**Background**

We supply radio and sheet-control gear for ready-to-sail model yachts of up to one metre, sold by a large hobby manufacturer that reopens our price every year. We need a sail winch servo: a position servo that turns several times and winds the sheets on a drum. It is a middle-priced product, 10,000 a year. The maker is a servo firm with plastics moulding, turning, milling, gear cutting, presswork and electronics assembly. Its suppliers cover castings, sintered and metal-injected parts, rubber, springs, heat treatment, plating, motors and hardware.

**Goals**

- Six turns on pulses of 1 to 2 ms, eight on the longest pulses.
- 400 degrees a second running free at 6 V.
- At 6 V, 1.04 N m stalled and 0.35 N m lasting; 2.8 kg of line pull held steadily.
- At least 420 mm of line in six turns, with 0.8 mm line, also as a closed loop that hauls one side while it eases the other.
- The line returns to within 5 mm, from either direction.
- Slack line must not get round the shaft.
- Turning the drum past its travel by hand must break nothing.
- A dealer can change the gears with hand tools.

**Constraints**

- Fits a standard servo tray: opening 41 x 20.7 mm, four 4.5 mm grommet holes on 50.2 x 9.2 mm.
- Shaft end takes existing accessories: 25-tooth spline, 5.9 mm across, with an M3 screw.
- At most 32 mm below the tray's face and 32 mm above it, drum included; at most 50 mm across round the drum.
- At most 75 g with everything fitted.
- 4.8 to 6 V from the receiver, through a three-pole plug of 2.54 mm pitch that carries 3 A.
- Works from -10 to 60 °C in a damp hull with spray.
- Drum parts are supplied loose, for the owner to fit.

---

**What the sheets ask of the shaft**

1. **Drum core: 25 mm.** 420 mm in six turns needs at least 420 / 6π = 22.3 mm. Holding 2.8 kg (27.5 N) with 0.35 N m allows at most 25.5 mm, before the line's own thickness. At stall the line then pulls 1.04 / 0.0125 = 83 N, which sizes the shaft, bearings and case.

2. **Motor: upright, 17 mm across.** The tray leaves a case 20.2 mm wide, so a 17 mm can still has about 1.4 mm of wall beside it. Such a motor runs at 13,000 rpm, and gives 9.5 mN m at 2.4 A. I limit it to 2 A to spare the 3 A plug, which leaves 7.9 mN m.

3. **Ratio: 183:1.** 400 degrees a second is 66.7 rpm, so 13,000 / 66.7 = 195 is the ceiling. 183 leaves 6% of the speed for drag. 183 x 7.9 mN m = 1.45 N m, so the train must pass 72% of it.

**Fitting 183:1 into a servo case**

4. **Spur gears, not a worm.** A worm would hold the line unpowered, but at 40% efficiency it gives 0.58 N m.

5. **Four stages, not three.** Three equal stages of 5.7:1 need a last wheel of about 62 teeth on an 11-tooth pinion. In module 0.5 that is 31 mm across, in a case 17.9 mm wide inside. Four stages (10:50, 12:52, 12:36, 11:31) keep the largest gear at 17.0 mm.

6. **Two pins in line.** Gears 1 and 3 share a middle pin and gear 2 has a far pin. The far pin lies only 0.6 mm from the motor's axis, so it stands on a hood over the motor pinion. Wheel 2 is hollow underneath and reaches down round this hood.

7. **Last stage spread to 10.9 mm.** At the nominal 10.5 mm, wheel 3 would cut 0.24 mm into the output's 6.6 mm collar. Shifting both gears outward leaves 0.16 mm.

8. **Tooth materials follow the load.** Force over face width and module, before tooth form, is 8 MPa in the first mesh, 46 in the second and 69 to 77 in the last two. The root sees three to four times that. So wheel 1 is acetal, which hardly swells in damp; the second stage is brass; pinion 2, wheel 3 and pinion 3 are 42CrMo4 at 45 HRC.

9. **Pinions pressed into wheels.** A hob cannot run out against a wheel. Each of these pinions is turned smaller at one end and then hobbed full length, and the stubs of teeth left there press into slots in the wheel. The teeth carry the torque, not friction.

**Holding a line that pulls sideways**

10. **Two ball bearings, 14.8 mm apart.** The upper groove lies 16.4 mm above the upper bearing. Line and last mesh put 83 x 31.2/14.8 + 143 x 8.15/14.8 = 254 N on the upper bearing, and 156 N at most on the lower. The 6 x 12 x 4 and 5 x 11 x 3 bearings are rated 292 and 276 N static. A plain bush at the top would lose about 0.2 x 254 N x 3 mm = 0.15 N m, more than a third of what the train may lose.

11. **Gear and shaft in one piece of 16MnCr5.** At the spline's root, tapped M3, bending is 83 N x 13.8 mm / 12.3 mm³ = 93 MPa.

**Knowing the position over eight turns**

12. **An endless single-turn potentiometer, geared 12:1.** A multi-turn potentiometer has end stops that a forced drum would break. A magnetic sensor on the shaft forgets its turns when switched off. Here eight turns use 240 of 330 degrees of track. Backlash of 0.07 mm a mesh on a 1.5 mm radius, counted threefold at the second mesh, and the idler's play come to about 13 degrees of the output.

**Case, wiring and drum**

13. **Three case parts in PA6-GF30.** The middle one carries motor, pins and lower bearing on one deck, so one mould sets most centres. The first three stages and the sensor's two stand 0.04 mm further apart than nominal, to run free with each seat anywhere in a 0.12 mm zone. Stepped lips close the seams.

14. **One board under the motor.** The motor's tabs solder straight into it. The sensor has a 28 mm lead with a keyed plug, and no wire moves. A rubber boot grips the receiver lead. A fuse that trips at 3 A guards against a short.

15. **Two grooves and a cover.** One groove hauls while the other eases. The cover clears the drum's flanges by about 0.3 mm, so 0.8 mm line cannot drop past. Between the cover's floor and the turret 1.5 mm would stay open, so a ring under the floor, inside the bosses, reaches 1.1 mm down. A collar keeps water off the shaft, and four holes drain the cover.

**Making**

- Injection moulded: three case parts, sensor carrier and drum (PA6-GF30), drum cover (PA6), wheel 1 and three sensor gears (acetal). The drum's grooves need two slides.
- Turned and hobbed: motor pinion, pinion 1 and wheel 2 in brass; pinions 2 and 3 and wheel 3 in steel, then hardened. Wheel slots are broached.
- Metal injection moulded: output shaft, because one shot forms gear, spline and sensor socket. Then tapped, hardened and ground at the journals.
- Moulded EPDM boot, die-cut PET label, two-layer varnished board.
- Bought: motor, potentiometer, bearings, pins, screws, connectors.

**Assembly and service**

1. Press the lower bearing and gear pins into the middle case; bond in the motor with its pinion.
2. Fit gear 1, gear 2, the output with its sensor pinion, then gear 3, which overlaps the output gear.
3. Lower the top case, with its bearing, over shaft and pins.
4. Screw in the sensor from below, where its mesh can be seen.
5. Draw the lead through the boot and solder it on, plug in the sensor, seat board and boot, solder the motor's tabs.
6. Fit the cover and four long screws; add the label.
7. In the boat: mount the servo first, because the drum cover hides two mounting holes. Then fit cover and drum.

For service, drum and drum cover come off and the servo comes out of its tray. Then the four screws free the top case and the gears lift out. The output's journals slide in their bearings. Its centre position must be set again afterwards.

**Check against the brief**

- Tray, hole pattern, spline, M3: met; 0.25 mm of room on each side in the opening. The cable boot stands out 4.7 mm, so it goes through first, with the case tipped.
- Supply and plug: met; the 2 A limit stays under the plug's 3 A. At 4.8 V speed and stall torque are lower.
- Drum parts loose: met.
- Below and above the tray's face: met, 27.5 and 28.0 mm of 32. Across: met, 43 mm of 50.
- Mass: about 64 g planned; to be weighed.
- Six and eight turns: gears and sensor allow both, as the track covers eleven; the travel for each pulse is to be tested with the controller.
- 400 degrees a second, 1.04 and 0.35 N m: to be tested; the torques rest on 72% efficiency, and the speed on 6% for drag. At 0.73 A the motor sheds 0.73² x 2.5 = 1.3 W inside a closed case.
- 2.8 kg steadily: the torque suffices for holding, but the motor's heat isn't shown; for lasting hauling, which the brief doesn't name, the torque falls short. Hauling with 0.35 N m, the bare core gives 28 N and the first layer (12.9 mm) 27 N. With eight turns and a spare wound on, the fifth layer of the narrow groove (16.1 mm) gives 0.35 / 0.0161 = 22 N. Hauling 2.8 kg there takes 27.5 x 0.0161 = 0.44 N m. I must ask the buyer whether he needs that; if so, the motor or the drum has to change. In a hold the gears' friction helps the motor. Even without it, 0.73 A holds 183 x 7.9 mN m x 0.73 / 2 = 0.53 N m, which is 0.53 / 0.0161 = 33 N on that layer. The motor's heat while it holds must be tested in the closed case at 60 °C.
- Line travel: met, 6π x 25 = 471 mm against 420. Closed loop: missed without an elastic in the loop, because the two grooves differ in width and do not fill alike. The elastic isn't in the model yet; its stretch, and the pull it adds to the upper bearing, have to be worked out.
- Return within 5 mm: about 3.7 mm of gear play on that fifth layer, which leaves 1.3 mm for the dead band and the potentiometer's own error; to be tested with the controller.
- Slack line: at the drum the cover's gap is 0.3 mm against the line's 0.8 mm, but the PA6 cover swells in damp; how far this widens the gap is to be worked out before release. Under a plain floor, a loop lying outside could pass between the bosses and reach the hub. The ring leaves 1.5 - 1.1 = 0.4 mm over the disc round the shaft and 1.8 - 1.1 = 0.7 mm beside it, both less than the line's 0.8 mm: met there by these sizes; to be tested with slack line.
- Forced drum: the endless sensor has no stop to break; a hard jerk back through 183:1 is to be tested. Past 5.5 turns from the middle, the track no longer reads true, and the motor could drive the wrong way. The controller must stop it there; its program is still to be written.
- Gear change: met for the three compound gears and the output; missed singly for the motor pinion, which is bonded on, and for the sensor's other gears, which lie behind the soldered board. For these, I list the middle case as a spare, complete with motor, sensor, board and lead, which a dealer changes with a screwdriver; its price is to be worked out.
- Spray and -10 to 60 °C: to be tested. The seams have no gaskets, so water in a flooded hull will get in and reach the open lower bearing. Both seams must get gaskets, and that bearing seals.
- Cost: not costed; parts, moulds and assembly must first be priced at 10,000 a year.
- Weak spots: the upper bearing has only 15% in hand at stall, and nothing but friction and the motor holds the line.

I will not release the servo before the motor has passed its heat test at 0.73 A.

design.py (build123d, millimetres) builds the pieces and their assembly, and ends with product, the parts list, where each made piece names the folder of its shop programs. Its other words: bodies: what moves as one, the first standing still; joins: how the copies of a body hold; joints: a tree, each at 0 in the pose drawn; couples: gears, screws, belts and cables; cables: drawn only; order: each copy with the way it comes from, and how far; show: about six seconds of the product at work; beside: lies by the product; yearly: how many are made in a year; spec: the ratings, loads, sizes and flows of such a product; drives: what moves each axis; tools: tool points with their payload; tolerances: datums, sizes and fits that matter, by piece. Part 1 of 2:

FILE: design.py
"""Six-turn sail winch servo: a geared DC motor that follows a pulse, with its drum and drum cover."""
import math
from collections import namedtuple
from functools import partial

from build123d import *


# ---- Case. Heights count from the underside of the bottom cover; the lead leaves at -x.
CASE_L, CASE_W, CORNER_R = 40.5, 20.2, 0.7
COVER_Z, SEAM_Z, SHOULDER_Z, PAD_Z = 5.5, 27.5, 35.9, 38
TOP_DRAFT, DRAFT, EDGE_R = 2, 0.5, 0.3
OUTPUT_X = -10.15
EAR_SPAN, EAR_TIP_W, EAR_T, EAR_R = 58.5, 19, 2.5, 1.7
EAR_HOLE_D, EAR_HOLE_PITCH = 4.5, (50.2, 9.2)  # standard servo mounting, for rubber grommets
NOTCH_R, NOTCH_DEPTH, NOTCH_CORNER_R = 4.6, 1.6, 1
PAD_FOOT_X, PAD_FOOT_W, PAD_TOP_X, PAD_TOP_W = 16.6, 18.2, 14.6, 17
TURRET_D, TURRET_DRAFT, TURRET_BLEND_R, FOOT_R = 19.4, 2, 2, 0.4
RING_D, RING_Z, WEB_W, WEB_BLEND_R, DISC_D, DISC_Z = 13.8, 39.7, 3.7, 0.9, 11.4, 40
BOSS_CIRCLE, BOSS_D, BOSS_BORE, BOSS_Z = 16.2, 3.3, 1.6, 41.5
BOSS_BORE_DEPTH, BOSS_FLOOR = 4.5, 0.9
SHAFT_HOLE_D = 6.2
LABEL_X, LABEL_L, LABEL_W, LABEL_R, LABEL_T = 7.7, 11.6, 15.6, 1.2, 0.15
BEVEL_Z, BEVEL_IN, BEVEL_R = 3, 1.1, 0.5
RELIEF_X, RELIEF_Y, RELIEF_Z, RELIEF_R = 15.1, 5.1, 1.7, 2
SCREW_PITCH, SCREW_D = (35.2, 15), 2
SCREW_L, SCREW_HOLE, SCREW_PILOT, SCREW_POST_D = 32, 2.2, 1.6, 3.6
TOP_WALL, WALL, ROOF, FLOOR = 1.15, 1.7, 1.3, 1.2
GEAR_ROOM_X, GEAR_ROOM_W, GEAR_ROOM_D = 14, 15.5, 16.8  # the room under pad and turret
LIP_H, LIP_T, LIP_PLAY = 0.9, 0.82, 0.05  # stepped lips at both seams
DECK_Z, DECK_T = 23.8, 1.4  # the gear deck
RIB_T, RIB_SIDE_X, RIB_SIDE_Y, RIB_END_X, RIB_END_Y = 1.2, 4.2, 6.3, 16.8, 4.6  # cradle the motor and keep the board on its ledges

# ---- Drive: four spur stages, 10:50, 12:52, 12:36 and 11:31, together 183:1.
Gear = namedtuple("Gear", "module teeth shift thinning", defaults=(0.02,))
PRESSURE_ANGLE = 20
MOTOR_PINION, WHEEL_1 = Gear(0.3, 10, 0.4), Gear(0.3, 50, -0.4, 0.04)
PINION_1, WHEEL_2 = Gear(0.3, 12, 0.4), Gear(0.3, 52, -0.4, 0.03)
PINION_2, WHEEL_3 = Gear(0.4, 12, 0.4), Gear(0.4, 36, -0.4, 0.03)
PINION_3, OUTPUT_GEAR = Gear(0.5, 11, 0.35, 0.05), Gear(0.5, 31, 0.5, 0.06)
SPLINE_TEETH, SPLINE_D, SPLINE_ROOT_D = 25, 5.9, 5.2  # standard 25T servo spline
LAST_CENTRES = 10.9  # both gears of the last stage are shifted out, so that wheel 3 passes the shaft
CENTRES_OPEN, SOCKET_POSITION = 0.04, 0.12  # the first three stages and the sensor's two stand this much apart, and run free with each moulded seat anywhere in its zone


def centres(a, b):
    return a.module * (a.teeth + b.teeth) / 2


def tip_d(gear):
    return gear.module * (gear.teeth + 2 + 2 * gear.shift)


MIDDLE_X = OUTPUT_X + LAST_CENTRES
FAR_X = MIDDLE_X + centres(PINION_1, WHEEL_2) + CENTRES_OPEN
MOTOR_X = MIDDLE_X + centres(MOTOR_PINION, WHEEL_1) + CENTRES_OPEN
PIN_D, MIDDLE_PIN_L, MIDDLE_PIN_Z, FAR_PIN_L, FAR_PIN_Z = 2, 13.8, 22.8, 8, 28.3  # the middle pin is a needle roller (length h13), the far one a dowel
PIN_ROOM = 0.4  # over each gear pin, so that the longest of its standard lets the case close
PIN_BOSS_D, WHEEL_3_BOSS_D = 4.2, 6.2
GEAR_BORE, LEAD_IN, MOUTH = 2.03, 0.3, 0.15
FAR_SLOT = 0.15  # the far pin's upper socket is this much longer than wide, so that closing the case tilts neither pin
FILM, END_PLAY = 0.05, 0.2  # grease under each gear, and room over the output shaft, the idler and its pin
PRESS, FINE_PRESS, KEYED_PRESS = 0.02, 0.01, 0.04  # interference on the diameter; keyed: of wheels 1 and 2 on stubs, and of plastic on flats and squares
STACK_Z, STACK_TOP_Z = 24.7, 34.8  # thrust faces of deck and top case
HOOD_D, HOOD_Z, HOOD_ROOM_D, HOOD_ROOM_Z = 6.6, 30.6, 4.4, 26.9  # carries the far pin over the motor's pinion
MOTOR_D, MOTOR_L, MOTOR_Z, MOTOR_NOSE_D, MOTOR_NOSE_H = 17, 17.6, 22, 5, 1.5
MOTOR_SHAFT_D, MOTOR_SHAFT_L, MOTOR_TAIL_H, MOTOR_TAB_PITCH, MOTOR_TAB_W = 1.5, 4.5, 0.5, 11, 1.4
MOTOR_FLAT, MOTOR_PINION_L, MOTOR_FIT, BOND_GAP = 1.3, 2.7, 0.06, 0.03
PEG_Y, PEG_D, PEG_L, PEG_HOLE_D = 5, 1.6, 1.2, 1.7  # a peg in the one hole of the motor's face sets its tabs and their poles to the board
# Each pinion's teeth run on as stubs into slots of its wheel, which lies between the pinion's shoulder and a thrust face.
Stubs = namedtuple("Stubs", "d length bore press")
STUBS_1, STUBS_2, STUBS_3 = Stubs(3.75, 1.5, 3.3, KEYED_PRESS), Stubs(4.9, 1.45, 4.4, KEYED_PRESS), Stubs(5.5, 2.1, 4.9, PRESS)
PINION_1_FACE, PINION_2_FACE, PINION_3_FACE, WHEEL_1_T, WHEEL_2_T, WHEEL_3_T = 2.3, 2.5, 3.95, 2.2, 1.6, 2
WHEEL_1_WEB, WHEEL_1_DISH_D = 1.4, 11.4  # its rim reaches down round the deck's thrust face
WHEEL_2_H, WHEEL_2_HUB_D, WHEEL_2_CUP_D, WHEEL_2_WEB = 5.5, 9.4, 7.2, 1.35
# The output runs in a sealed bearing in the turret and an open one in the deck, 14.8 apart. A stalled line in the upper groove
# and the last mesh put 250 N on the upper one and 160 N on the lower. The outer rings are pressed in; the journals slide in (g6).
Bearing = namedtuple("Bearing", "bore d width inner_d outer_bore")
UPPER_BEARING, LOWER_BEARING = Bearing(6, 12, 4, 7.7, 10.6), Bearing(5, 11, 3, 6.8, 9.2)  # MR126-2RS and L-1150
UPPER_BEARING_Z, LOWER_BEARING_Z, RING_RELIEF, JOURNAL_PLAY = 35, 20.7, 0.15, 0.008
SEAT_WALL, SEAT_FLOOR, SEAT_HOLE_D = 1.2, 1.1, 5.4
OUTPUT_Z, OUTPUT_FACE, COLLAR_D, NECK_D = 28.6, 3.5, 6.6, 5.9  # the neck passes wheel 1
CORING_DS, CORING_DEPTH, CORE_PIN_D, CORE_PIN_Z = (7.4, 12), 1.6, 1.9, 6.5  # a groove and a blind hole core the output from below
TIP_Z, TIP_CHAMFER, TIP_SINK_D, THREAD_D = 44, 0.6, 3.6, 3
SPLINE_L, THREAD_L, TAP_DRILL_D, TAP_DRILL_L = 4.4, 5.5, 2.5, 7
SOCKET_W, SOCKET_L = 2, 2.8  # square that drives the sensor

# ---- Position sensor: 10:30 and 10:40 turn eight turns of the output into 240 degrees; their play is about 13 degrees of the output.
# The potentiometer has no end stops, so a drum that is forced round strains nothing. Its track reaches 5.5 turns to each side
# of the middle; the line, of eight turns and one spare, has run out to its knot at five.
FEEDBACK_PINION, IDLER_WHEEL, SENSOR_WHEEL = Gear(0.3, 10, 0.4), Gear(0.3, 30, -0.4), Gear(0.3, 40, -0.4)
IDLER_X = OUTPUT_X + centres(FEEDBACK_PINION, IDLER_WHEEL) + CENTRES_OPEN
POT_X = IDLER_X - centres(FEEDBACK_PINION, SENSOR_WHEEL) - CENTRES_OPEN
FEEDBACK_Z, FEEDBACK_FACE, STEM_D = 17.15, 2.2, 3
IDLER_Z, IDLER_PINION_L, FINE_WHEEL_T, IDLER_BOSS_D, IDLER_BORE = 15.05, 2.3, 1.4, 2.8, 1.04
IDLER_PIN_D, IDLER_PIN_L, IDLER_PIN_Z, IDLER_SOCKET_D = 1, 8, 11.9, 1.02  # the pin also locates the carrier in the deck
SENSOR_Z, SENSOR_HUB_D, SENSOR_HUB_L, FLAT_PRESS = 14.9, 5.4, 0.6, 0.06
CARRIER_Z, CARRIER_T, POST_X, POST_PITCH, POST_D = 13.3, 1.3, -6.5, 13, 3.4
POT_W, POT_H, POT_BUSH_D, POT_SHAFT_D, POT_FLAT, POT_LUG_PITCH, POT_LUG_T = 9.6, 4.2, 5, 3, 2.4, 13, 0.6
POT_PIN_X, POT_PIN_PITCH, POT_PIN_L = -3.6, 2, 1.1
SMALL_SCREW_D, SMALL_SCREW_L, SMALL_PILOT, SMALL_HOLE = 1.7, 5, 1.35, 1.9

# ---- Board, boot and lead
BOARD_Z, BOARD_T, BOARD_L, BOARD_W, BOARD_NOTCH_X, BOARD_NOTCH_Y = 2.6, 0.8, 35, 16, 15.6, 5.6
TAB_HOLE_D, LEAD_PAD_X, LEAD_PAD_PITCH = 1.7, -14.2, 2
JACK_X, JACK_Y, JACK_L, JACK_W, JACK_H, JACK_PITCH = -6.3, 4.4, 4.25, 5, 2.9, 1  # the sensor's socket, JST SH, by its mouth
JACK_PLUG_L, JACK_PLUG_W, JACK_PLUG_H, JACK_DEPTH = 5, 4, 1.9, 3.2
SENSOR_WIRE_D, LOOP_X, LOOP_R = 0.6, -2.2, 3.3  # the sensor's lead is 28 long, so that it is plugged in outside the case
LEAD_Z, WIRE_D = 5, 1.3
BOOT_FLANGE_W, BOOT_FLANGE_H, BOOT_FLANGE_T, BOOT_W, BOOT_H, BOOT_L, BOOT_TAPER = 7.2, 5, 1.1, 5.6, 3.1, 4.7, 0.4
BOOT_INNER_H, BOOT_INNER_T, NECK_SQUEEZE, LEAD_SQUEEZE = 4, 0.9, 0.2, 0.15  # the case squeezes the boot on the lead
COIL_X, COIL_RADII = -57, (23.5, 21, 18.5, 9.5)  # the lead is 265 long
PLUG_L, PLUG_W, PLUG_T, PLUG_PITCH = 14, 7.9, 2.6, 2.54  # three-pole receiver plug

# ---- Drum, drum cover and their screws come loose with the servo, and lie behind it. Their heights count from their own undersides, the cover's from that of its floor.
SPARES_AT, DRUM_SCREW_AT, CUP_SCREWS_AT, CUP_SCREW_GAP = (16, 32), (-9, 19.5), (-15, 13.5), 4.5
CUP_H, CUP_D, CUP_DRAFT, CUP_WALL, CUP_RIM_D, CUP_RIM_T, SLOT_W, SLOT_Z, CUP_R = 14, 34.8, 4, 0.9, 43, 0.9, 3.1, 6.3, 1.4
CUP_FLOOR, CUP_HOLE_D = 1, 10
CUP_COLLAR_H, DRAIN_D, DRAIN_CIRCLE = 1.5, 2, 29.4  # water from the line is kept off the shaft and runs out beside the case
CUP_RING_H = 1.1  # reaches down from the floor, inside the bosses, and leaves less than the line's 0.8 over the turret
DRUM_H, DRUM_RECESS_D, HUB_D, HUB_H, HUB_BORE, DRUM_RIB_T, DRUM_RIB_H, RECESS_R = 15.2, 23, 9, 11.4, 6.1, 1, 1.8, 0.6
FLANGE_T, FLANGE_ZS, DRUM_FLOOR_Z = 1.1, (5.9, 11, 14.1), 7.9  # two grooves, for a closed loop
DRUM_CORE_D, FLANGE_DS = 25, (33, 33.8, 34.2)
DRUM_SOCKET_L, DRUM_SEAT_T, LINE_HOLE_D = 3.7, 1.5, 1.4
DRUM_SCREW_L, DRUM_SCREW_HEAD_D, DRUM_SCREW_HEAD_H, CUP_SCREW_L = 6, 5.6, 2.4, 5
TAPPING_HEAD_D, TAPPING_HEAD_H = 1.9, 0.83  # times the thread's diameter

UP = (Align.CENTER, Align.CENTER, Align.MIN)
DOWN = (Align.CENTER, Align.CENTER, Align.MAX)
DECK_UNDER_Z = DECK_Z - DECK_T
CEILING_Z = PAD_Z - ROOF
WHEEL_1_ROOM_D = tip_d(WHEEL_1) + 0.3
IDLER_L = IDLER_PINION_L + FINE_WHEEL_T
SEAT_UNDER_Z = LOWER_BEARING_Z - SEAT_FLOOR
UPPER_JOURNAL_D, LOWER_JOURNAL_D = UPPER_BEARING.bore - JOURNAL_PLAY, LOWER_BEARING.bore - JOURNAL_PLAY
OUTPUT_L, COLLAR_L = TIP_Z - OUTPUT_Z, UPPER_BEARING_Z - END_PLAY - OUTPUT_Z
TAIL_L = OUTPUT_Z - LOWER_BEARING_Z
NECK_L = TAIL_L - LOWER_BEARING.width
UPPER_GROOVE_Z = (FLANGE_ZS[1] + FLANGE_T + FLANGE_ZS[2]) / 2
BOARD_TOP_Z = BOARD_Z + BOARD_T


def lean(height, degrees):
    return height * math.tan(math.radians(degrees))


def at_height(z):
    return Plane.XY.offset(z)


def involute(a):
    return math.tan(a) - a


def flank_point(gear, r, tooth, side, grow=0.0):
    """Where a tooth's flank crosses the radius r; tooth 0 lies on +x, and grow makes it thicker on each side."""
    pitch_r, angle = gear.module * gear.teeth / 2, math.radians(PRESSURE_ANGLE)
    half = (math.pi / 2 + 2 * gear.shift * math.tan(angle)) / gear.teeth + (grow - gear.thinning / 2) / pitch_r
    half += involute(angle) - involute(math.acos(min(pitch_r * math.cos(angle) / r, 1)))
    turn = 2 * math.pi * tooth / gear.teeth + side * half
    return r * math.cos(turn), r * math.sin(turn)


def slot_corners(pinion, stubs):
    """The slotted bore of a wheel, tight on the stubs of its pinion."""
    inner_r, outer_r = stubs.bore / 2, (stubs.d - stubs.press) / 2
    return [flank_point(pinion, r, tooth, side, -stubs.press / 4) for tooth in range(pinion.teeth)
            for r, side in ((inner_r, -1), (outer_r, -1), (outer_r, 1), (inner_r, 1))]


def gear_outline(gear):
    """Involute teeth, one of them on +x."""
    tip_r = tip_d(gear) / 2
    root_r = tip_r - 2.25 * gear.module
    start_r = max(root_r, gear.module * gear.teeth / 2 * math.cos(math.radians(PRESSURE_ANGLE)))
    on_flank = partial(flank_point, gear)
    radii = [start_r + (tip_r - start_r) * part for part in (0, 0.1, 0.3, 0.6, 1)]
    with BuildSketch() as outline:
        with BuildLine():
            for tooth in range(gear.teeth):
                Spline([on_flank(r, tooth, -1) for r in radii])
                RadiusArc(on_flank(tip_r, tooth, -1), on_flank(tip_r, tooth, 1), -tip_r)
                Spline([on_flank(r, tooth, 1) for r in radii[::-1]])
                if root_r < start_r:
                    Line(on_flank(start_r, tooth, 1), on_flank(root_r, tooth, 1))
                    Line(on_flank(root_r, tooth + 1, -1), on_flank(start_r, tooth + 1, -1))
                RadiusArc(on_flank(root_r, tooth, 1), on_flank(root_r, tooth + 1, -1), -root_r)
        make_face()
    return outline.sketch


def spline_outline(grow=0.0):
    """The 25 serrations of the output, with a land at tip and root."""
    corners = [(d / 2 + grow, 2 * math.pi * (tooth + part) / SPLINE_TEETH) for tooth in range(SPLINE_TEETH)
               for d, part in ((SPLINE_ROOT_D, -0.4), (SPLINE_D, -0.1), (SPLINE_D, 0.1), (SPLINE_ROOT_D, 0.4))]
    with BuildSketch() as outline:
        Polygon(*[(r * math.cos(turn), r * math.sin(turn)) for r, turn in corners], align=None)
    return outline.sketch


def flatted(d, across, less=0.0):
    """The section of a shaft with a flat on +x; less makes it smaller."""
    with BuildSketch() as section:
        Circle((d - less) / 2)
        with Locations((across - d / 2 - less / 2, 0)):
            Rectangle(d, d, align=(Align.MIN, Align.CENTER), mode=Mode.SUBTRACT)
    return section.sketch


def half_section(*points):
    """The section of a round piece, from (diameter, height) points."""
    with BuildSketch(Plane.XZ) as section:
        with BuildLine():
            Polyline([(d / 2, z) for d, z in points], close=True)
        make_face()
    return section.sketch


def blended(step, z, radius):
    """A step that stands on the level z, with a blend round its foot and a skirt that reaches into what it stands on."""
    with BuildPart() as footed:
        add(step)
        with Locations((0, 0, z)):
            Box(2 * CASE_L, 2 * CASE_W, 2, align=DOWN)
        ground = footed.faces().filter_by(Plane.XY).filter_by_position(Axis.Z, z - 0.01, z + 0.01)[0]
        fillet(ground.inner_wires()[0].edges(), radius)
        split(bisect_by=at_height(z))
        extrude(footed.faces().sort_by(Axis.Z)[0], 2 * EDGE_R)
    return footed.part


def top_case_block(top_z):
    with BuildPart() as block:
        with BuildSketch(at_height(SEAM_Z)):
            RectangleRounded(CASE_L, CASE_W, CORNER_R)
        extrude(amount=top_z - SEAM_Z, taper=TOP_DRAFT)
    return block.part


def crown():
    """Label pad and turret; the turret's foot runs out into the side walls."""
    height = PAD_Z - SHOULDER_Z
    with BuildPart() as pad:
        for z, end_x, width in ((SHOULDER_Z, PAD_FOOT_X, PAD_FOOT_W), (PAD_Z, PAD_TOP_X, PAD_TOP_W)):
            with BuildSketch(at_height(z)), Locations((OUTPUT_X, 0)):
                Rectangle(end_x - OUTPUT_X, width, align=(Align.MIN, Align.CENTER))
        loft(ruled=True)
        with Locations((OUTPUT_X, 0, PAD_Z)):
            Cone(TURRET_D / 2 + lean(height, TURRET_DRAFT), TURRET_D / 2, height, align=DOWN)
        rising = pad.edges().filter_by_position(Axis.Z, SHOULDER_Z + 0.1, PAD_Z - 0.1)
        fillet(rising.filter_by_position(Axis.X, OUTPUT_X + 1, 0), TURRET_BLEND_R)
        fillet(pad.edges().group_by(Axis.Z)[-1], EDGE_R)
    return blended(pad.part, SHOULDER_Z, FOOT_R) & top_case_block(PAD_Z + 1)


def bearing_ring():
    """The ring on the turret, with a web that runs round each boss for the drum cover."""
    with BuildPart() as ring:
        with BuildSketch(at_height(PAD_Z)) as plan:
            with Locations((OUTPUT_X, 0)):
                Circle(RING_D / 2)
                SlotCenterToCenter(BOSS_CIRCLE, WEB_W)
                SlotCenterToCenter(BOSS_CIRCLE, WEB_W, rotation=90)
            fillet([v for v in plan.vertices() if abs(math.hypot(v.X - OUTPUT_X, v.Y) - RING_D / 2) < 0.01], WEB_BLEND_R)
        extrude(amount=RING_Z - PAD_Z, taper=1)
        fillet(ring.edges().group_by(Axis.Z)[-1], EDGE_R)
    with BuildPart() as footed:
        add(blended(ring.part, PAD_Z, EDGE_R))
        with BuildSketch(at_height(SHOULDER_Z)), Locations((OUTPUT_X, 0)):
            Circle(TURRET_D / 2 - EDGE_R)
            Rectangle(TURRET_D, 2 * WEB_W, align=(Align.MIN, Align.CENTER))
        extrude(amount=DISC_Z - SHOULDER_Z, mode=Mode.INTERSECT)
    return footed.part


def make_top_case():
    with BuildPart() as case:
        add(top_case_block(SHOULDER_Z))
        fillet(case.edges().group_by(Axis.Z)[-1], EDGE_R)

        # Mounting ears, each with two holes and a notch
        with BuildPart() as ear:
            with BuildSketch(at_height(SEAM_Z)) as plan:
                root_x, root_y = CASE_L / 2 - 1, CASE_W / 2 - 0.05
                Polygon((root_x, -root_y), (EAR_SPAN / 2, -EAR_TIP_W / 2), (EAR_SPAN / 2, EAR_TIP_W / 2), (root_x, root_y), align=None)
                fillet(plan.vertices().group_by(Axis.X)[-1], EAR_R)
            extrude(amount=EAR_T, taper=TOP_DRAFT)
            with Locations((EAR_SPAN / 2 - NOTCH_DEPTH + NOTCH_R, 0, SEAM_Z)):
                Cone(NOTCH_R, NOTCH_R + lean(EAR_T, TOP_DRAFT), EAR_T, align=UP, mode=Mode.SUBTRACT)
            rising = ear.edges().filter_by_position(Axis.Z, SEAM_Z + 0.1, SEAM_Z + EAR_T - 0.1)
            fillet(rising.filter_by_position(Axis.Y, -NOTCH_R, NOTCH_R).group_by(Axis.X)[-1], NOTCH_CORNER_R)
            fillet(ear.edges().group_by(Axis.Z)[-1].filter_by_position(Axis.X, root_x + 1, EAR_SPAN), EDGE_R)
        add(mirror(ear.part, Plane.YZ, mode=Mode.PRIVATE))
        with Locations((0, 0, SEAM_Z)), GridLocations(*EAR_HOLE_PITCH, 2, 2):
            Cone(EAR_HOLE_D / 2, EAR_HOLE_D / 2 + lean(EAR_T, 1), EAR_T, align=UP, mode=Mode.SUBTRACT)

        # Label pad and turret
        add(crown())
        with BuildSketch(at_height(PAD_Z)), Locations((LABEL_X, 0)):
            RectangleRounded(LABEL_L + 0.3, LABEL_W + 0.3, LABEL_R + 0.15)
        extrude(amount=-LABEL_T, mode=Mode.SUBTRACT)

        # Bearing ring, the disc round the shaft and four bosses
        add(bearing_ring())
        with Locations((OUTPUT_X, 0, RING_Z)):
            Cone(DISC_D / 2, DISC_D / 2 - 0.2, DISC_Z - RING_Z, align=UP)
        fillet(case.edges().group_by(Axis.Z)[-1], EDGE_R)
        boss_h = BOSS_Z - SHOULDER_Z + 2 * EDGE_R
        with Locations((OUTPUT_X, 0, BOSS_Z)), PolarLocations(BOSS_CIRCLE / 2, 4):
            Cone(BOSS_D / 2 + lean(boss_h, DRAFT), BOSS_D / 2, boss_h, align=DOWN)
            Cone(BOSS_BORE / 2 - lean(BOSS_BORE_DEPTH, DRAFT), BOSS_BORE / 2, BOSS_BORE_DEPTH, align=DOWN, mode=Mode.SUBTRACT)
        fillet(case.edges().group_by(Axis.Z)[-1], 0.15)

        # Gear room, with posts for the case screws and rebates for the lips
        room_z = SHOULDER_Z - ROOF
        with BuildSketch(at_height(SEAM_Z)):
            RectangleRounded(CASE_L - 2 * TOP_WALL, CASE_W - 2 * TOP_WALL, 1.2)
        extrude(amount=room_z - SEAM_Z, taper=1, mode=Mode.SUBTRACT)
        with BuildSketch(at_height(room_z)), Locations((OUTPUT_X, 0)):
            Rectangle(GEAR_ROOM_X - OUTPUT_X, GEAR_ROOM_W, align=(Align.MIN, Align.CENTER))
        extrude(amount=CEILING_Z - room_z, taper=2, mode=Mode.SUBTRACT)
        with Locations((OUTPUT_X, 0, room_z)):
            Cone(GEAR_ROOM_D / 2, GEAR_ROOM_D / 2 - 0.1, CEILING_Z - room_z, align=UP, mode=Mode.SUBTRACT)
        post_h = room_z - SEAM_Z
        with Locations((0, 0, SEAM_Z)), GridLocations(*SCREW_PITCH, 2, 2):
            Cone(SCREW_POST_D / 2, SCREW_POST_D / 2 + lean(post_h, DRAFT), post_h, align=UP)
            Cylinder(SCREW_PILOT / 2, post_h, align=UP, mode=Mode.SUBTRACT)
            Cone(SCREW_PILOT / 2 + LEAD_IN, SCREW_PILOT / 2, LEAD_IN, align=UP, mode=Mode.SUBTRACT)
        with BuildSketch(at_height(SEAM_Z)):
            Rectangle(CASE_L - 2 * LIP_T, SCREW_PITCH[1] - SCREW_POST_D - 0.4)
            Rectangle(SCREW_PITCH[0] - SCREW_POST_D - 0.4, CASE_W - 2 * LIP_T)
        extrude(amount=LIP_H + 0.1, mode=Mode.SUBTRACT)

        # Floors under the bosses' bores, and sockets for the gear pins
        boss_floor_z = BOSS_Z - BOSS_BORE_DEPTH - BOSS_FLOOR
        with Locations((OUTPUT_X, 0, boss_floor_z)), PolarLocations(BOSS_CIRCLE / 2, 4):
            Cone(BOSS_BORE / 2 + 0.3, BOSS_BORE / 2 + 0.6, CEILING_Z - boss_floor_z, align=UP)
        for x, boss_d, pin_top_z in ((MIDDLE_X, WHEEL_3_BOSS_D, MIDDLE_PIN_Z + MIDDLE_PIN_L), (FAR_X, PIN_BOSS_D, FAR_PIN_Z + FAR_PIN_L)):
            with Locations((x, 0, STACK_TOP_Z)):
                Cone(boss_d / 2, boss_d / 2 + 0.3, CEILING_Z - STACK_TOP_Z, align=UP)
                Cylinder(GEAR_BORE / 2, pin_top_z + PIN_ROOM - STACK_TOP_Z, align=UP, mode=Mode.SUBTRACT)
                Cone(GEAR_BORE / 2 + MOUTH, GEAR_BORE / 2, MOUTH, align=UP, mode=Mode.SUBTRACT)
        with BuildSketch(at_height(STACK_TOP_Z)), Locations((FAR_X, 0)):
            SlotCenterToCenter(FAR_SLOT, GEAR_BORE)
        extrude(amount=FAR_PIN_Z + FAR_PIN_L + PIN_ROOM - STACK_TOP_Z, mode=Mode.SUBTRACT)

        # Seat for the upper bearing, tied to the middle pin's socket; its floor bears on the outer ring only
        floor_z, seat_d, boss_h = UPPER_BEARING_Z + UPPER_BEARING.width, UPPER_BEARING.d - PRESS, CEILING_Z - UPPER_BEARING_Z
        with BuildSketch(at_height(CEILING_Z)), Locations((OUTPUT_X, 0)):
            Circle(UPPER_BEARING.d / 2 + SEAT_WALL)
            Rectangle(LAST_CENTRES - PIN_D, PIN_BOSS_D, align=(Align.MIN, Align.CENTER))
        extrude(amount=-boss_h, taper=1)
        pocket = half_section((0, UPPER_BEARING_Z), (seat_d + 2 * LEAD_IN, UPPER_BEARING_Z), (seat_d, UPPER_BEARING_Z + LEAD_IN), (seat_d, floor_z), (UPPER_BEARING.outer_bore, floor_z),
                              (UPPER_BEARING.outer_bore, floor_z + RING_RELIEF), (SHAFT_HOLE_D, floor_z + RING_RELIEF), (SHAFT_HOLE_D, DISC_Z), (0, DISC_Z))
        revolve(Pos(OUTPUT_X, 0, 0) * pocket, Axis((OUTPUT_X, 0, 0), (0, 0, 1)), mode=Mode.SUBTRACT)
    return case.part


def pinion_room():
    """The motor's nose and pinion stand in this room under the hood"""
    nose_d = MOTOR_NOSE_D + MOTOR_FIT
    with BuildPart() as room:
        revolve(half_section((0, MOTOR_Z), (nose_d + 2 * LEAD_IN, MOTOR_Z), (nose_d, MOTOR_Z + LEAD_IN), (nose_d, DECK_Z - 0.1), (HOOD_ROOM_D + 0.3, DECK_Z + 0.1),
                             (HOOD_ROOM_D - 0.15, HOOD_ROOM_Z), (0, HOOD_ROOM_Z)))
    return Pos(MOTOR_X, 0, 0) * room.part


def boot_neck(more=0.0):
    """The notch in the end wall; the boot's neck is larger by more."""
    with BuildSketch(Plane.YZ.offset(-CASE_L / 2)) as neck, Locations((0, LEAD_Z)):
        RectangleRounded(BOOT_W + more, BOOT_H + more, 0.6)
    return neck.sketch


def lead_slot():
    """The boot's passage, which grips the three wires."""
    with BuildSketch(Plane.YZ) as slot:
        SlotOverall(3 * WIRE_D - LEAD_SQUEEZE, WIRE_D - LEAD_SQUEEZE)
    return slot.sketch


def make_middle_case():
    lip_z, room_l, room_w = COVER_Z - LIP_H, CASE_L - 2 * WALL, CASE_W - 2 * WALL
    tray_in = 2 * LIP_T + LIP_PLAY
    with BuildPart() as case:
        with BuildSketch(at_height(COVER_Z)):
            RectangleRounded(CASE_L, CASE_W, CORNER_R)
        extrude(amount=SEAM_Z - COVER_Z, taper=DRAFT)

        # Lips with a lead-in, the bay under the deck and the gear tray over it
        with BuildSketch(at_height(COVER_Z)):
            Rectangle(room_l + 2 * LIP_T, SCREW_PITCH[1] - SCREW_POST_D - 0.8)
            Rectangle(SCREW_PITCH[0] - SCREW_POST_D - 0.8, room_w + 2 * LIP_T)
            with Locations((MOTOR_X, 0)):
                Rectangle(MOTOR_D / 3, CASE_W, mode=Mode.SUBTRACT)
        extrude(amount=-LIP_H)
        chamfer(case.edges().group_by(Axis.Z)[0], LEAD_IN)
        with BuildSketch(at_height(SEAM_Z)):
            Rectangle(CASE_L - 2 * (LIP_T + LIP_PLAY), SCREW_PITCH[1] - SCREW_POST_D - 0.8)
            Rectangle(SCREW_PITCH[0] - SCREW_POST_D - 0.8, CASE_W - 2 * (LIP_T + LIP_PLAY))
        extrude(amount=LIP_H)
        chamfer(case.edges().group_by(Axis.Z)[-1], LEAD_IN)
        with Locations((0, 0, SEAM_Z)):
            Box(CASE_L - 2 * tray_in, CASE_W - 2 * tray_in, LIP_H, align=UP, mode=Mode.SUBTRACT)
        with BuildSketch(at_height(lip_z)):
            RectangleRounded(room_l, room_w, 0.6)
        extrude(amount=DECK_UNDER_Z - lip_z, taper=DRAFT, mode=Mode.SUBTRACT)
        with BuildSketch(at_height(SEAM_Z)):
            RectangleRounded(CASE_L - 2 * tray_in, CASE_W - 2 * tray_in, 1)
        extrude(amount=DECK_Z - SEAM_Z, taper=1, mode=Mode.SUBTRACT)
        with Locations((0, 0, SEAM_Z)), GridLocations(*SCREW_PITCH, 2, 2):
            Cone(SCREW_POST_D / 2 + 0.1, SCREW_POST_D / 2 + 0.15, LIP_H, align=UP, mode=Mode.SUBTRACT)
            Cone(SCREW_POST_D / 2 + 0.2, SCREW_POST_D / 2 + 0.1, SEAM_Z - DECK_Z, align=DOWN)
            Cone(SCREW_HOLE / 2 + lean(SEAM_Z - lip_z, DRAFT), SCREW_HOLE / 2, SEAM_Z - lip_z, align=DOWN, mode=Mode.SUBTRACT)

        # Ribs round the motor and at the lead's end; their feet keep the board on its ledges
        with BuildSketch(at_height(DECK_UNDER_Z)):
            side_l, end_l = room_w / 2 + 0.4 - RIB_SIDE_Y, room_l / 2 + 0.4 - RIB_END_X
            with Locations((RIB_SIDE_X, 0)), GridLocations(0, 2 * RIB_SIDE_Y + side_l, 1, 2):
                Rectangle(RIB_T, side_l)
            with GridLocations(2 * RIB_END_X + end_l, 2 * RIB_END_Y, 2, 2):
                Rectangle(end_l, RIB_T)
        extrude(amount=BOARD_TOP_Z + END_PLAY / 2 - DECK_UNDER_Z, taper=DRAFT)
        with BuildSketch(at_height(lip_z)):
            Rectangle(CASE_L, CASE_W)
            Rectangle(room_l - 0.4, room_w - 0.4, mode=Mode.SUBTRACT)
        extrude(amount=-2, mode=Mode.SUBTRACT)
        with Locations((MOTOR_X, 0, MOTOR_Z)):
            Cone((MOTOR_D + MOTOR_FIT) / 2 + lean(MOTOR_Z - BOARD_Z, DRAFT), (MOTOR_D + MOTOR_FIT) / 2, MOTOR_Z - BOARD_Z, align=DOWN, mode=Mode.SUBTRACT)
            Cone(PEG_Y + PEG_D - 0.1, PEG_Y + PEG_D, DECK_UNDER_Z - MOTOR_Z, align=UP)
        with Locations((MOTOR_X, PEG_Y, MOTOR_Z)):
            Cylinder(PEG_D / 2, PEG_L - LEAD_IN, align=DOWN)
        with Locations((MOTOR_X, PEG_Y, MOTOR_Z - PEG_L)):
            Cone(PEG_D / 2 - LEAD_IN, PEG_D / 2, LEAD_IN, align=UP)

        # Hood for the far pin, relieved for wheel 1
        with Locations((FAR_X, 0, DECK_Z)):
            Cone(HOOD_D / 2, HOOD_D / 2 - lean(HOOD_Z - DECK_Z, 1), HOOD_Z - DECK_Z, align=UP)
        with Locations((MIDDLE_X, 0, DECK_Z)):
            Cone(WHEEL_1_ROOM_D / 2, WHEEL_1_ROOM_D / 2 + lean(HOOD_Z - DECK_Z + 1, DRAFT), HOOD_Z - DECK_Z + 1, align=UP, mode=Mode.SUBTRACT)
        add(pinion_room(), mode=Mode.SUBTRACT)

        # Sockets for the gear pins
        with Locations((MIDDLE_X, 0, DECK_Z)):
            Cylinder(PIN_BOSS_D / 2, STACK_Z - DECK_Z, align=UP)
        with Locations((MIDDLE_X, 0, MOTOR_Z)):
            Cone(PIN_BOSS_D / 2 - 0.3, PIN_BOSS_D / 2 - 0.2, DECK_UNDER_Z - MOTOR_Z, align=UP)
        for x, z, pin_z in ((MIDDLE_X, STACK_Z, MIDDLE_PIN_Z), (FAR_X, HOOD_Z, FAR_PIN_Z)):
            with Locations((x, 0, z)):
                Cylinder((PIN_D - PRESS) / 2, z - pin_z, align=DOWN, mode=Mode.SUBTRACT)
                Cone((PIN_D - PRESS) / 2, PIN_D / 2 + MOUTH, MOUTH, align=DOWN, mode=Mode.SUBTRACT)

        # Under the deck: the lower bearing's seat, posts for the sensor's carrier and the idler pin's socket
        boss_r, seat_d = LOWER_BEARING.d / 2 + SEAT_WALL, LOWER_BEARING.d - PRESS
        post_z, idler_top_z = CARRIER_Z + CARRIER_T, IDLER_Z + IDLER_L + END_PLAY
        with Locations((OUTPUT_X, 0, SEAT_UNDER_Z)):
            Cone(boss_r, boss_r + 0.1, DECK_UNDER_Z - SEAT_UNDER_Z, align=UP)
        with BuildSketch(at_height(post_z)), Locations((POST_X, 0)), PolarLocations(POST_PITCH / 2, 2, 90):
            Circle(POST_D / 2)
            Rectangle((room_w - POST_PITCH) / 2 + 0.3, POST_D, align=(Align.MIN, Align.CENTER))
        extrude(amount=DECK_UNDER_Z - post_z, taper=-DRAFT)
        with Locations((POST_X, 0, post_z)), GridLocations(0, POST_PITCH, 1, 2):
            Cone(SMALL_PILOT / 2, SMALL_PILOT / 2 - lean(DECK_Z - post_z, DRAFT), DECK_Z - post_z, align=UP, mode=Mode.SUBTRACT)
            Cone(SMALL_PILOT / 2 + LEAD_IN, SMALL_PILOT / 2 - 0.1, LEAD_IN + 0.1, align=UP, mode=Mode.SUBTRACT)
        with Locations((IDLER_X, 0, idler_top_z)):
            Cone(IDLER_BOSS_D / 2, IDLER_BOSS_D / 2 + 0.1, DECK_UNDER_Z - idler_top_z, align=UP)
            Cylinder(IDLER_SOCKET_D / 2, IDLER_PIN_Z + IDLER_PIN_L + END_PLAY - idler_top_z, align=UP, mode=Mode.SUBTRACT)
            Cone(IDLER_SOCKET_D / 2 + LEAD_IN, IDLER_SOCKET_D / 2, LEAD_IN, align=UP, mode=Mode.SUBTRACT)
        relief_z = LOWER_BEARING_Z - RING_RELIEF
        pocket = half_section((0, DECK_Z), (seat_d + 2 * LEAD_IN, DECK_Z), (seat_d, DECK_Z - LEAD_IN), (seat_d, LOWER_BEARING_Z), (LOWER_BEARING.outer_bore, LOWER_BEARING_Z),
                              (LOWER_BEARING.outer_bore, relief_z), (SEAT_HOLE_D, relief_z), (SEAT_HOLE_D, SEAT_UNDER_Z), (0, SEAT_UNDER_Z))
        revolve(Pos(OUTPUT_X, 0, 0) * pocket, Axis((OUTPUT_X, 0, 0), (0, 0, 1)), mode=Mode.SUBTRACT)
        extrude(boot_neck(), WALL + 0.3, mode=Mode.SUBTRACT)
    return case.part


def make_bottom_cover():
    room_l, room_w = CASE_L - 2 * WALL, CASE_W - 2 * WALL
    rebate_z = COVER_Z - LIP_H - 0.1
    with BuildPart() as cover:
        for z, inset in ((0, BEVEL_IN), (BEVEL_Z, lean(COVER_Z - BEVEL_Z, 1)), (COVER_Z, 0)):
            with BuildSketch(at_height(z)):
                RectangleRounded(CASE_L - 2 * inset, CASE_W - 2 * inset, CORNER_R)
        loft(ruled=True)
        fillet(cover.edges().group_by(Axis.Z)[0], BEVEL_R)

        # Tray, with a rebate for the lip and a ledge in each corner for the board
        for z, inset in ((FLOOR, 0.5), (BEVEL_Z + 0.3, 0.05), (COVER_Z, 0)):
            with BuildSketch(at_height(z)):
                RectangleRounded(room_l - 2 * inset, room_w - 2 * inset, 0.6)
        loft(ruled=True, mode=Mode.SUBTRACT)
        with BuildSketch(at_height(rebate_z)):
            RectangleRounded(room_l + 2 * (LIP_T + LIP_PLAY), room_w + 2 * (LIP_T + LIP_PLAY), 0.6)
        extrude(amount=COVER_Z - rebate_z, mode=Mode.SUBTRACT)
        with BuildSketch(at_height(FLOOR)):
            with GridLocations(2 * RELIEF_X + CASE_W - 2 * FLOOR, 2 * RELIEF_Y + CASE_W - 2 * FLOOR, 2, 2):
                RectangleRounded(CASE_W, CASE_W, RELIEF_R + FLOOR)
            RectangleRounded(room_l + 0.4, room_w + 0.4, 0.6, mode=Mode.INTERSECT)
            with Locations((RIB_SIDE_X, 0)), GridLocations(0, room_w - 2, 1, 2):
                Rectangle(RIB_T, 2.4)
        extrude(amount=BOARD_Z - FLOOR)

        # A relief at each corner takes the screw's head
        with BuildSketch(), GridLocations(2 * RELIEF_X + CASE_W, 2 * RELIEF_Y + CASE_W, 2, 2):
            RectangleRounded(CASE_W, CASE_W, RELIEF_R)
        extrude(amount=RELIEF_Z, taper=10, mode=Mode.SUBTRACT)
        with GridLocations(*SCREW_PITCH, 2, 2):
            Cylinder(SCREW_HOLE / 2, rebate_z, align=UP, mode=Mode.SUBTRACT)
        extrude(boot_neck(), WALL + 0.3, mode=Mode.SUBTRACT)
    return cover.part


def make_label():
    with BuildPart() as label:
        with BuildSketch():
            RectangleRounded(LABEL_L, LABEL_W, LABEL_R)
        extrude(amount=LABEL_T)
    return label.part


def make_cable_boot():
    """Its origin lies on the outside of the end wall, in the middle of the lead."""
    with BuildPart() as boot:
        with BuildSketch(Plane.YZ):
            RectangleRounded(BOOT_FLANGE_W, BOOT_FLANGE_H, 0.6)
        extrude(amount=-BOOT_FLANGE_T)
        fillet(boot.edges().group_by(Axis.X)[0], EDGE_R)
        for x, less in ((-BOOT_FLANGE_T, 0), (-BOOT_L, BOOT_TAPER)):
            with BuildSketch(Plane.YZ.offset(x)):
                SlotOverall(BOOT_W - less, BOOT_H - less)
        loft(ruled=True)
        flange = boot.faces().filter_by(Plane.YZ).sort_by(Axis.X)[1]
        fillet(flange.inner_wires()[0].edges(), FOOT_R)
        extrude(Pos(CASE_L / 2, 0, -LEAD_Z) * boot_neck(NECK_SQUEEZE), WALL + 0.05)
        with BuildSketch(Plane.YZ.offset(WALL + 0.05)):  # inner flange
            RectangleRounded(BOOT_FLANGE_W, BOOT_INNER_H, 0.6)
        extrude(amount=BOOT_INNER_T)
        extrude(lead_slot(), BOOT_L, both=True, mode=Mode.SUBTRACT)
    return boot.part


def make_output_shaft():
    """Output gear, both journals and spline in one; its origin lies in the gear's underside."""
    spline_z = OUTPUT_L - SPLINE_L
    with BuildPart() as shaft:
        extrude(gear_outline(OUTPUT_GEAR), OUTPUT_FACE)
        revolve(half_section((0, OUTPUT_FACE), (COLLAR_D, OUTPUT_FACE), (COLLAR_D, COLLAR_L), (UPPER_JOURNAL_D, COLLAR_L),
                             (UPPER_JOURNAL_D, spline_z - LEAD_IN), (SPLINE_D + 0.02, spline_z), (0, spline_z)))
        fillet(shaft.faces().filter_by(Plane.XY).sort_by(Axis.Z)[1].inner_wires()[0].edges(), 0.5)
        extrude(Pos(0, 0, spline_z) * spline_outline(), SPLINE_L)
        revolve(half_section((SPLINE_D - 2 * TIP_CHAMFER, OUTPUT_L), (SPLINE_D + 2, OUTPUT_L), (SPLINE_D + 2, OUTPUT_L - TIP_CHAMFER - 1)), mode=Mode.SUBTRACT)

        # M3 for the drum's screw
        thread_z, drill_z = OUTPUT_L - THREAD_L, OUTPUT_L - TAP_DRILL_L
        revolve(half_section((0, OUTPUT_L), (TIP_SINK_D, OUTPUT_L), (THREAD_D, OUTPUT_L - (TIP_SINK_D - THREAD_D) / 2), (THREAD_D, thread_z),
                             (TAP_DRILL_D, thread_z), (TAP_DRILL_D, drill_z), (0, drill_z - lean(TAP_DRILL_D / 2, 31))), mode=Mode.SUBTRACT)

        # Neck and lower journal, the coring and the square socket
        revolve(half_section((0, 0), (NECK_D + 2 * lean(NECK_L, DRAFT), 0), (NECK_D, -NECK_L), (LOWER_JOURNAL_D, -NECK_L), (LOWER_JOURNAL_D, LEAD_IN - TAIL_L),
                             (LOWER_JOURNAL_D - 2 * LEAD_IN, -TAIL_L), (0, -TAIL_L)))
        inner_d, outer_d = CORING_DS
        revolve(half_section((inner_d - 0.4, 0), (inner_d, CORING_DEPTH), (outer_d, CORING_DEPTH), (outer_d + 0.4, 0)), mode=Mode.SUBTRACT)
        with BuildSketch(at_height(-TAIL_L)):
            Rectangle(SOCKET_W + 2 * LEAD_IN, SOCKET_W + 2 * LEAD_IN)
        extrude(amount=LEAD_IN, taper=45, mode=Mode.SUBTRACT)
        with Locations((0, 0, -TAIL_L)):
            Box(SOCKET_W, SOCKET_W, SOCKET_L, align=UP, mode=Mode.SUBTRACT)
            Cone(CORE_PIN_D / 2, CORE_PIN_D / 2 - lean(TAIL_L + CORE_PIN_Z, DRAFT), TAIL_L + CORE_PIN_Z, align=UP, mode=Mode.SUBTRACT)
    return shaft.part


def make_motor_pinion():  # it slides on with retaining compound; a flat drives it, and it lies between the flat's shoulder and the hood
    mouth_r = MOTOR_SHAFT_D / 2 + MOUTH
    with BuildPart() as pinion:
        extrude(gear_outline(MOTOR_PINION), MOTOR_PINION_L)
        extrude(flatted(MOTOR_SHAFT_D, MOTOR_FLAT, -BOND_GAP), MOTOR_PINION_L, mode=Mode.SUBTRACT)
        Cone(mouth_r, 0, mouth_r, align=UP, mode=Mode.SUBTRACT)
    return pinion.part


def stubbed_pinion(gear, face, stubs):
    """A pinion that runs on a gear pin; on top its teeth are turned down to stubs."""
    length, over_d = face + stubs.length, tip_d(gear) + 1
    with BuildPart() as pinion:
        extrude(gear_outline(gear), length)
        revolve(half_section((over_d, face), (stubs.d, face), (stubs.d, length - LEAD_IN), (stubs.d - LEAD_IN, length), (over_d, length)), mode=Mode.SUBTRACT)
        Cylinder(GEAR_BORE / 2, length, align=UP, mode=Mode.SUBTRACT)
        with Locations((0, 0, length)):
            Cone(GEAR_BORE / 2, GEAR_BORE / 2 + MOUTH, MOUTH, align=DOWN, mode=Mode.SUBTRACT)
    return pinion.part


def make_pinion_1():
    return stubbed_pinion(PINION_1, PINION_1_FACE, STUBS_1)

def make_pinion_2():
    return stubbed_pinion(PINION_2, PINION_2_FACE, STUBS_2)


def make_pinion_3():  # it goes on its pin with the teeth first
    with BuildPart() as pinion:
        add(stubbed_pinion(PINION_3, PINION_3_FACE, STUBS_3))
        Cone(GEAR_BORE / 2 + LEAD_IN, GEAR_BORE / 2, LEAD_IN, align=UP, mode=Mode.SUBTRACT)
    return pinion.part


def slotted_bore(pinion, stubs):
    with BuildSketch() as bore:
        Polygon(*slot_corners(pinion, stubs), align=None)
    return bore.sketch


def make_wheel_1():
    with BuildPart() as wheel:
        extrude(gear_outline(WHEEL_1), WHEEL_1_T)
        extrude(slotted_bore(PINION_1, STUBS_1), WHEEL_1_T, mode=Mode.SUBTRACT)
        Cone(WHEEL_1_DISH_D / 2 + 0.2, WHEEL_1_DISH_D / 2, WHEEL_1_T - WHEEL_1_WEB, align=UP, mode=Mode.SUBTRACT)
        with Locations((0, 0, WHEEL_1_T)):
            Cone(STUBS_1.bore / 2, STUBS_1.bore / 2 + LEAD_IN, LEAD_IN, align=DOWN, mode=Mode.SUBTRACT)
    return wheel.part


def make_wheel_2():  # hollow underneath, to reach down round the hood
    with BuildPart() as wheel:
        extrude(gear_outline(WHEEL_2), WHEEL_2_T)
        revolve(half_section((0, WHEEL_2_T), (WHEEL_2_HUB_D, WHEEL_2_T), (WHEEL_2_HUB_D, WHEEL_2_H - LEAD_IN), (WHEEL_2_HUB_D - 2 * LEAD_IN, WHEEL_2_H), (0, WHEEL_2_H)))
        Cylinder(WHEEL_2_CUP_D / 2, WHEEL_2_H - WHEEL_2_WEB, align=UP, mode=Mode.SUBTRACT)
        extrude(slotted_bore(PINION_2, STUBS_2), WHEEL_2_H, mode=Mode.SUBTRACT)
        with Locations((0, 0, WHEEL_2_H)):
            Cone(STUBS_2.bore / 2, STUBS_2.bore / 2 + MOUTH, MOUTH, align=DOWN, mode=Mode.SUBTRACT)
    return wheel.part


def make_wheel_3():
    with BuildPart() as wheel:
        extrude(gear_outline(WHEEL_3), WHEEL_3_T)
        extrude(slotted_bore(PINION_3, STUBS_3), WHEEL_3_T, mode=Mode.SUBTRACT)
        Cone(STUBS_3.bore / 2 + MOUTH, STUBS_3.bore / 2, MOUTH, align=UP, mode=Mode.SUBTRACT)
    return wheel.part


def make_feedback_pinion():  # its square is pressed into the output shaft, with which it comes down through the bearing
    square_z = LOWER_BEARING_Z - FEEDBACK_Z
    stem_l, tooth_d = square_z - FEEDBACK_FACE, tip_d(FEEDBACK_PINION)
    with BuildPart() as pinion:
        extrude(gear_outline(FEEDBACK_PINION), FEEDBACK_FACE)
        revolve(half_section((tooth_d - 1.2, 0), (tooth_d + 0.4, 0), (tooth_d + 0.4, 0.4)), mode=Mode.SUBTRACT)  # leads the teeth into the idler's
        with Locations((0, 0, square_z)):
            Cone(STEM_D / 2 + lean(stem_l, DRAFT), STEM_D / 2, stem_l, align=DOWN)
            Box(SOCKET_W + KEYED_PRESS, SOCKET_W + KEYED_PRESS, SOCKET_L - 0.5, align=UP)
        chamfer(pinion.edges().group_by(Axis.Z)[-1], LEAD_IN)
    return pinion.part


def make_feedback_idler():
    with BuildPart() as idler:
        extrude(gear_outline(FEEDBACK_PINION), IDLER_PINION_L)
        extrude(Pos(0, 0, IDLER_PINION_L) * gear_outline(IDLER_WHEEL), FINE_WHEEL_T)
        Cylinder(IDLER_BORE / 2, IDLER_L, align=UP, mode=Mode.SUBTRACT)
        Cone(IDLER_BORE / 2 + LEAD_IN, IDLER_BORE / 2, LEAD_IN, align=UP, mode=Mode.SUBTRACT)
    return idler.part


def make_sensor_wheel():  # tightest across the flat, so that no moulding is slack on it
    with BuildPart() as wheel:
        Cylinder(SENSOR_HUB_D / 2, SENSOR_HUB_L, align=UP)
        extrude(Pos(0, 0, SENSOR_HUB_L) * gear_outline(SENSOR_WHEEL), FINE_WHEEL_T)
        extrude(flatted(POT_SHAFT_D, POT_FLAT - FLAT_PRESS, KEYED_PRESS), SENSOR_HUB_L + FINE_WHEEL_T, mode=Mode.SUBTRACT)
        chamfer(wheel.faces().sort_by(Axis.Z)[0].inner_wires()[0].edges(), LEAD_IN)
    return wheel.part


def make_sensor_carrier():  # its origin lies on the potentiometer's axis, under the plate
    post_x, idler_x = POST_X - POT_X, IDLER_X - POT_X
    boss_h = POT_H - POT_LUG_T
    with BuildPart() as carrier:
        with BuildSketch() as plan:
            edge_y = POT_LUG_PITCH / 2 + POST_D / 2
            side = [(-POT_W / 2, POT_BUSH_D / 2), (-POST_D / 2, edge_y), (post_x + POST_D / 2 + 0.6, edge_y), (idler_x + 2, POST_D / 2)]
            Polygon(*side[::-1], *[(x, -y) for x, y in side], align=None)
            fillet(plan.vertices(), 1.2)
            Circle(POT_BUSH_D / 2 + 0.02, mode=Mode.SUBTRACT)
            with Locations((post_x, 0)), GridLocations(0, POST_PITCH, 1, 2):
                Circle(SMALL_HOLE / 2, mode=Mode.SUBTRACT)
        extrude(amount=CARRIER_T)
        with Locations((0, 0, -boss_h)), GridLocations(0, POT_LUG_PITCH, 1, 2):
            Cone(POST_D / 2 - 0.1, POST_D / 2 - 0.1 + lean(boss_h, 1), boss_h, align=UP)
            Cylinder(SMALL_PILOT / 2, boss_h + CARRIER_T, align=UP, mode=Mode.SUBTRACT)
        thrust_z = IDLER_Z - FILM - CARRIER_Z
        with Locations((idler_x, 0, thrust_z)):
            Cylinder(IDLER_BOSS_D / 2, thrust_z, align=DOWN)
            Cylinder((IDLER_PIN_D - FINE_PRESS) / 2, thrust_z, align=DOWN, mode=Mode.SUBTRACT)
            Cone((IDLER_PIN_D - FINE_PRESS) / 2, IDLER_PIN_D / 2 + LEAD_IN, LEAD_IN, align=DOWN, mode=Mode.SUBTRACT)
        with Locations((idler_x, 0, 0)):
            Cone(IDLER_BOSS_D / 2 - 0.1, IDLER_BOSS_D / 2, CARRIER_Z - IDLER_PIN_Z + 0.8, align=DOWN)
            Cylinder((IDLER_PIN_D - FINE_PRESS) / 2, CARRIER_Z - IDLER_PIN_Z, align=DOWN, mode=Mode.SUBTRACT)
    return carrier.part


def board_outline():
    """Corners of the control board, which is notched for the case screws."""
    quarter = [(BOARD_L / 2, BOARD_NOTCH_Y), (BOARD_NOTCH_X, BOARD_NOTCH_Y + 0.4), (BOARD_NOTCH_X - 1, BOARD_W / 2)]
    upper = quarter + [(-x, y) for x, y in quarter[::-1]]
    return upper + [(x, -y) for x, y in upper[::-1]]


def make_control_board():
    with BuildPart() as board:
        with BuildSketch():
            Polygon(*board_outline(), align=None)
            with Locations((MOTOR_X, 0)), GridLocations(0, MOTOR_TAB_PITCH, 1, 2):
                Circle(TAB_HOLE_D / 2, mode=Mode.SUBTRACT)
        extrude(amount=BOARD_T)
    return board.part


def make_drum():
    with BuildPart() as drum:
        # Three flanges on a hollow core; the grooves open outward by their draft
        outline = [(0, 0), (HUB_D - 0.2, 0), (HUB_D + 0.1, DRUM_FLOOR_Z), (DRUM_RECESS_D - 0.2, DRUM_FLOOR_Z), (DRUM_RECESS_D, FLANGE_ZS[0])]
        for k, (d, z) in enumerate(zip(FLANGE_DS, FLANGE_ZS)):
            if k:
                outline += [(DRUM_CORE_D, FLANGE_ZS[k - 1] + FLANGE_T + 0.1), (DRUM_CORE_D, z - 0.1)]
            outline += [(d, z), (d, z + FLANGE_T)]
        floor_z = DRUM_FLOOR_Z + FLANGE_T + 0.1
        outline += [(DRUM_RECESS_D, DRUM_H), (DRUM_RECESS_D - 0.2, floor_z), (HUB_D + 0.1, floor_z), (HUB_D, HUB_H), (0, HUB_H)]
        revolve(half_section(*outline))
        fillet(drum.edges().filter_by(GeomType.CIRCLE).filter_by_position(Axis.Z, floor_z - 0.01, floor_z + 0.01), RECESS_R)
        with Locations((0, 0, floor_z)), PolarLocations((HUB_D + DRUM_RECESS_D) / 4, 4, start_angle=75):
            Box((DRUM_RECESS_D - HUB_D) / 2 + 0.6, DRUM_RIB_T, DRUM_RIB_H, align=UP)

        # Socket for the 25T spline and seat for the screw
        extrude(spline_outline(0.02), DRUM_SOCKET_L, mode=Mode.SUBTRACT)
        seat_z = DRUM_SOCKET_L + DRUM_SEAT_T
        revolve(half_section((0, 0), (SPLINE_D + 0.3, 0), (THREAD_D + 0.4, 1.4), (THREAD_D + 0.4, seat_z), (HUB_BORE - 0.2, seat_z), (HUB_BORE, HUB_H), (0, HUB_H)), mode=Mode.SUBTRACT)

        # The line passes the core from each groove and is knotted inside
        for side, z in zip((1, -1), FLANGE_ZS[1:]):
            with Locations((side * DRUM_CORE_D / 2, 0, z - LINE_HOLE_D / 2 - 0.2)):
                Cylinder(LINE_HOLE_D / 2, 4, rotation=(0, 90, 0), mode=Mode.SUBTRACT)
    return drum.part


def line_slots():
    """Two opposite slots in the drum cover's wall, which run out at its mouth, inside the unbroken rim."""
    with BuildPart() as slots:
        with BuildSketch(Plane.XZ), Locations((0, SLOT_Z)):
            SlotOverall(2 * CUP_H, SLOT_W, rotation=90, align=(Align.MIN, Align.CENTER))
        extrude(amount=CUP_D / 2 + lean(CUP_H, CUP_DRAFT) + 0.1, both=True)
    return slots.part


def make_drum_cover():
    rim_z = CUP_H - CUP_RIM_T
    with BuildPart() as cover:
        inside_d = CUP_D - 2 * CUP_WALL
        collar_d, collar_z = CUP_HOLE_D + 2 * CUP_WALL, CUP_FLOOR + CUP_COLLAR_H
        revolve(half_section((CUP_HOLE_D, -CUP_RING_H), (collar_d, -CUP_RING_H), (collar_d + 0.1, 0), (CUP_D, 0), (CUP_D + 2 * lean(rim_z, CUP_DRAFT), rim_z), (CUP_RIM_D, rim_z), (CUP_RIM_D, CUP_H),
                             (inside_d + 2 * lean(CUP_H, CUP_DRAFT), CUP_H), (inside_d + 2 * lean(CUP_FLOOR, CUP_DRAFT), CUP_FLOOR),
                             (collar_d + 0.1, CUP_FLOOR), (collar_d, collar_z), (CUP_HOLE_D, collar_z)))
        for z, radius in ((0, CUP_R), (CUP_FLOOR, CUP_R - CUP_WALL), (CUP_H, EDGE_R)):
            fillet(cover.edges().filter_by(GeomType.CIRCLE).filter_by_position(Axis.Z, z - 0.01, z + 0.01).sort_by(SortBy.LENGTH)[-1], radius)
        add(line_slots(), mode=Mode.SUBTRACT)
        with PolarLocations(BOSS_CIRCLE / 2, 4):  # for the screws into the four bosses
            Cylinder(SCREW_HOLE / 2, CUP_FLOOR, align=UP, mode=Mode.SUBTRACT)
        with PolarLocations(DRAIN_CIRCLE / 2, 4, 45):
            Cylinder(DRAIN_D / 2, CUP_FLOOR, align=UP, mode=Mode.SUBTRACT)
    return cover.part


# ---- Bought parts
def make_motor():
    with BuildPart() as motor:
        Cylinder(MOTOR_D / 2, MOTOR_L, align=DOWN)
        fillet(motor.edges().group_by(Axis.Z)[-1], 0.7)
        Cylinder(MOTOR_NOSE_D / 2, MOTOR_NOSE_H, align=UP)
        with Locations((0, PEG_Y)):
            Cylinder(PEG_HOLE_D / 2, PEG_L + 0.4, align=DOWN, mode=Mode.SUBTRACT)
        with Locations((0, 0, -MOTOR_L)):
            Cylinder(MOTOR_NOSE_D / 2, MOTOR_TAIL_H, align=DOWN)
            with GridLocations(0, MOTOR_TAB_PITCH, 1, 2):
                Box(MOTOR_TAB_W, 0.4, 2.3, align=DOWN)
        Cylinder(MOTOR_SHAFT_D / 2 + 0.025, 3 * MOTOR_L, mode=Mode.SUBTRACT)
    return motor.part


def make_motor_shaft():
    shoulder_z = MOTOR_SHAFT_L - MOTOR_PINION_L
    with BuildPart() as shaft:
        with Locations((0, 0, shoulder_z)):
            Cylinder(MOTOR_SHAFT_D / 2, shoulder_z + MOTOR_L + MOTOR_TAIL_H, align=DOWN)
        extrude(Pos(0, 0, shoulder_z) * flatted(MOTOR_SHAFT_D, MOTOR_FLAT), MOTOR_PINION_L)
        chamfer(shaft.edges().group_by(Axis.Z)[-1], MOUTH)
    return shaft.part
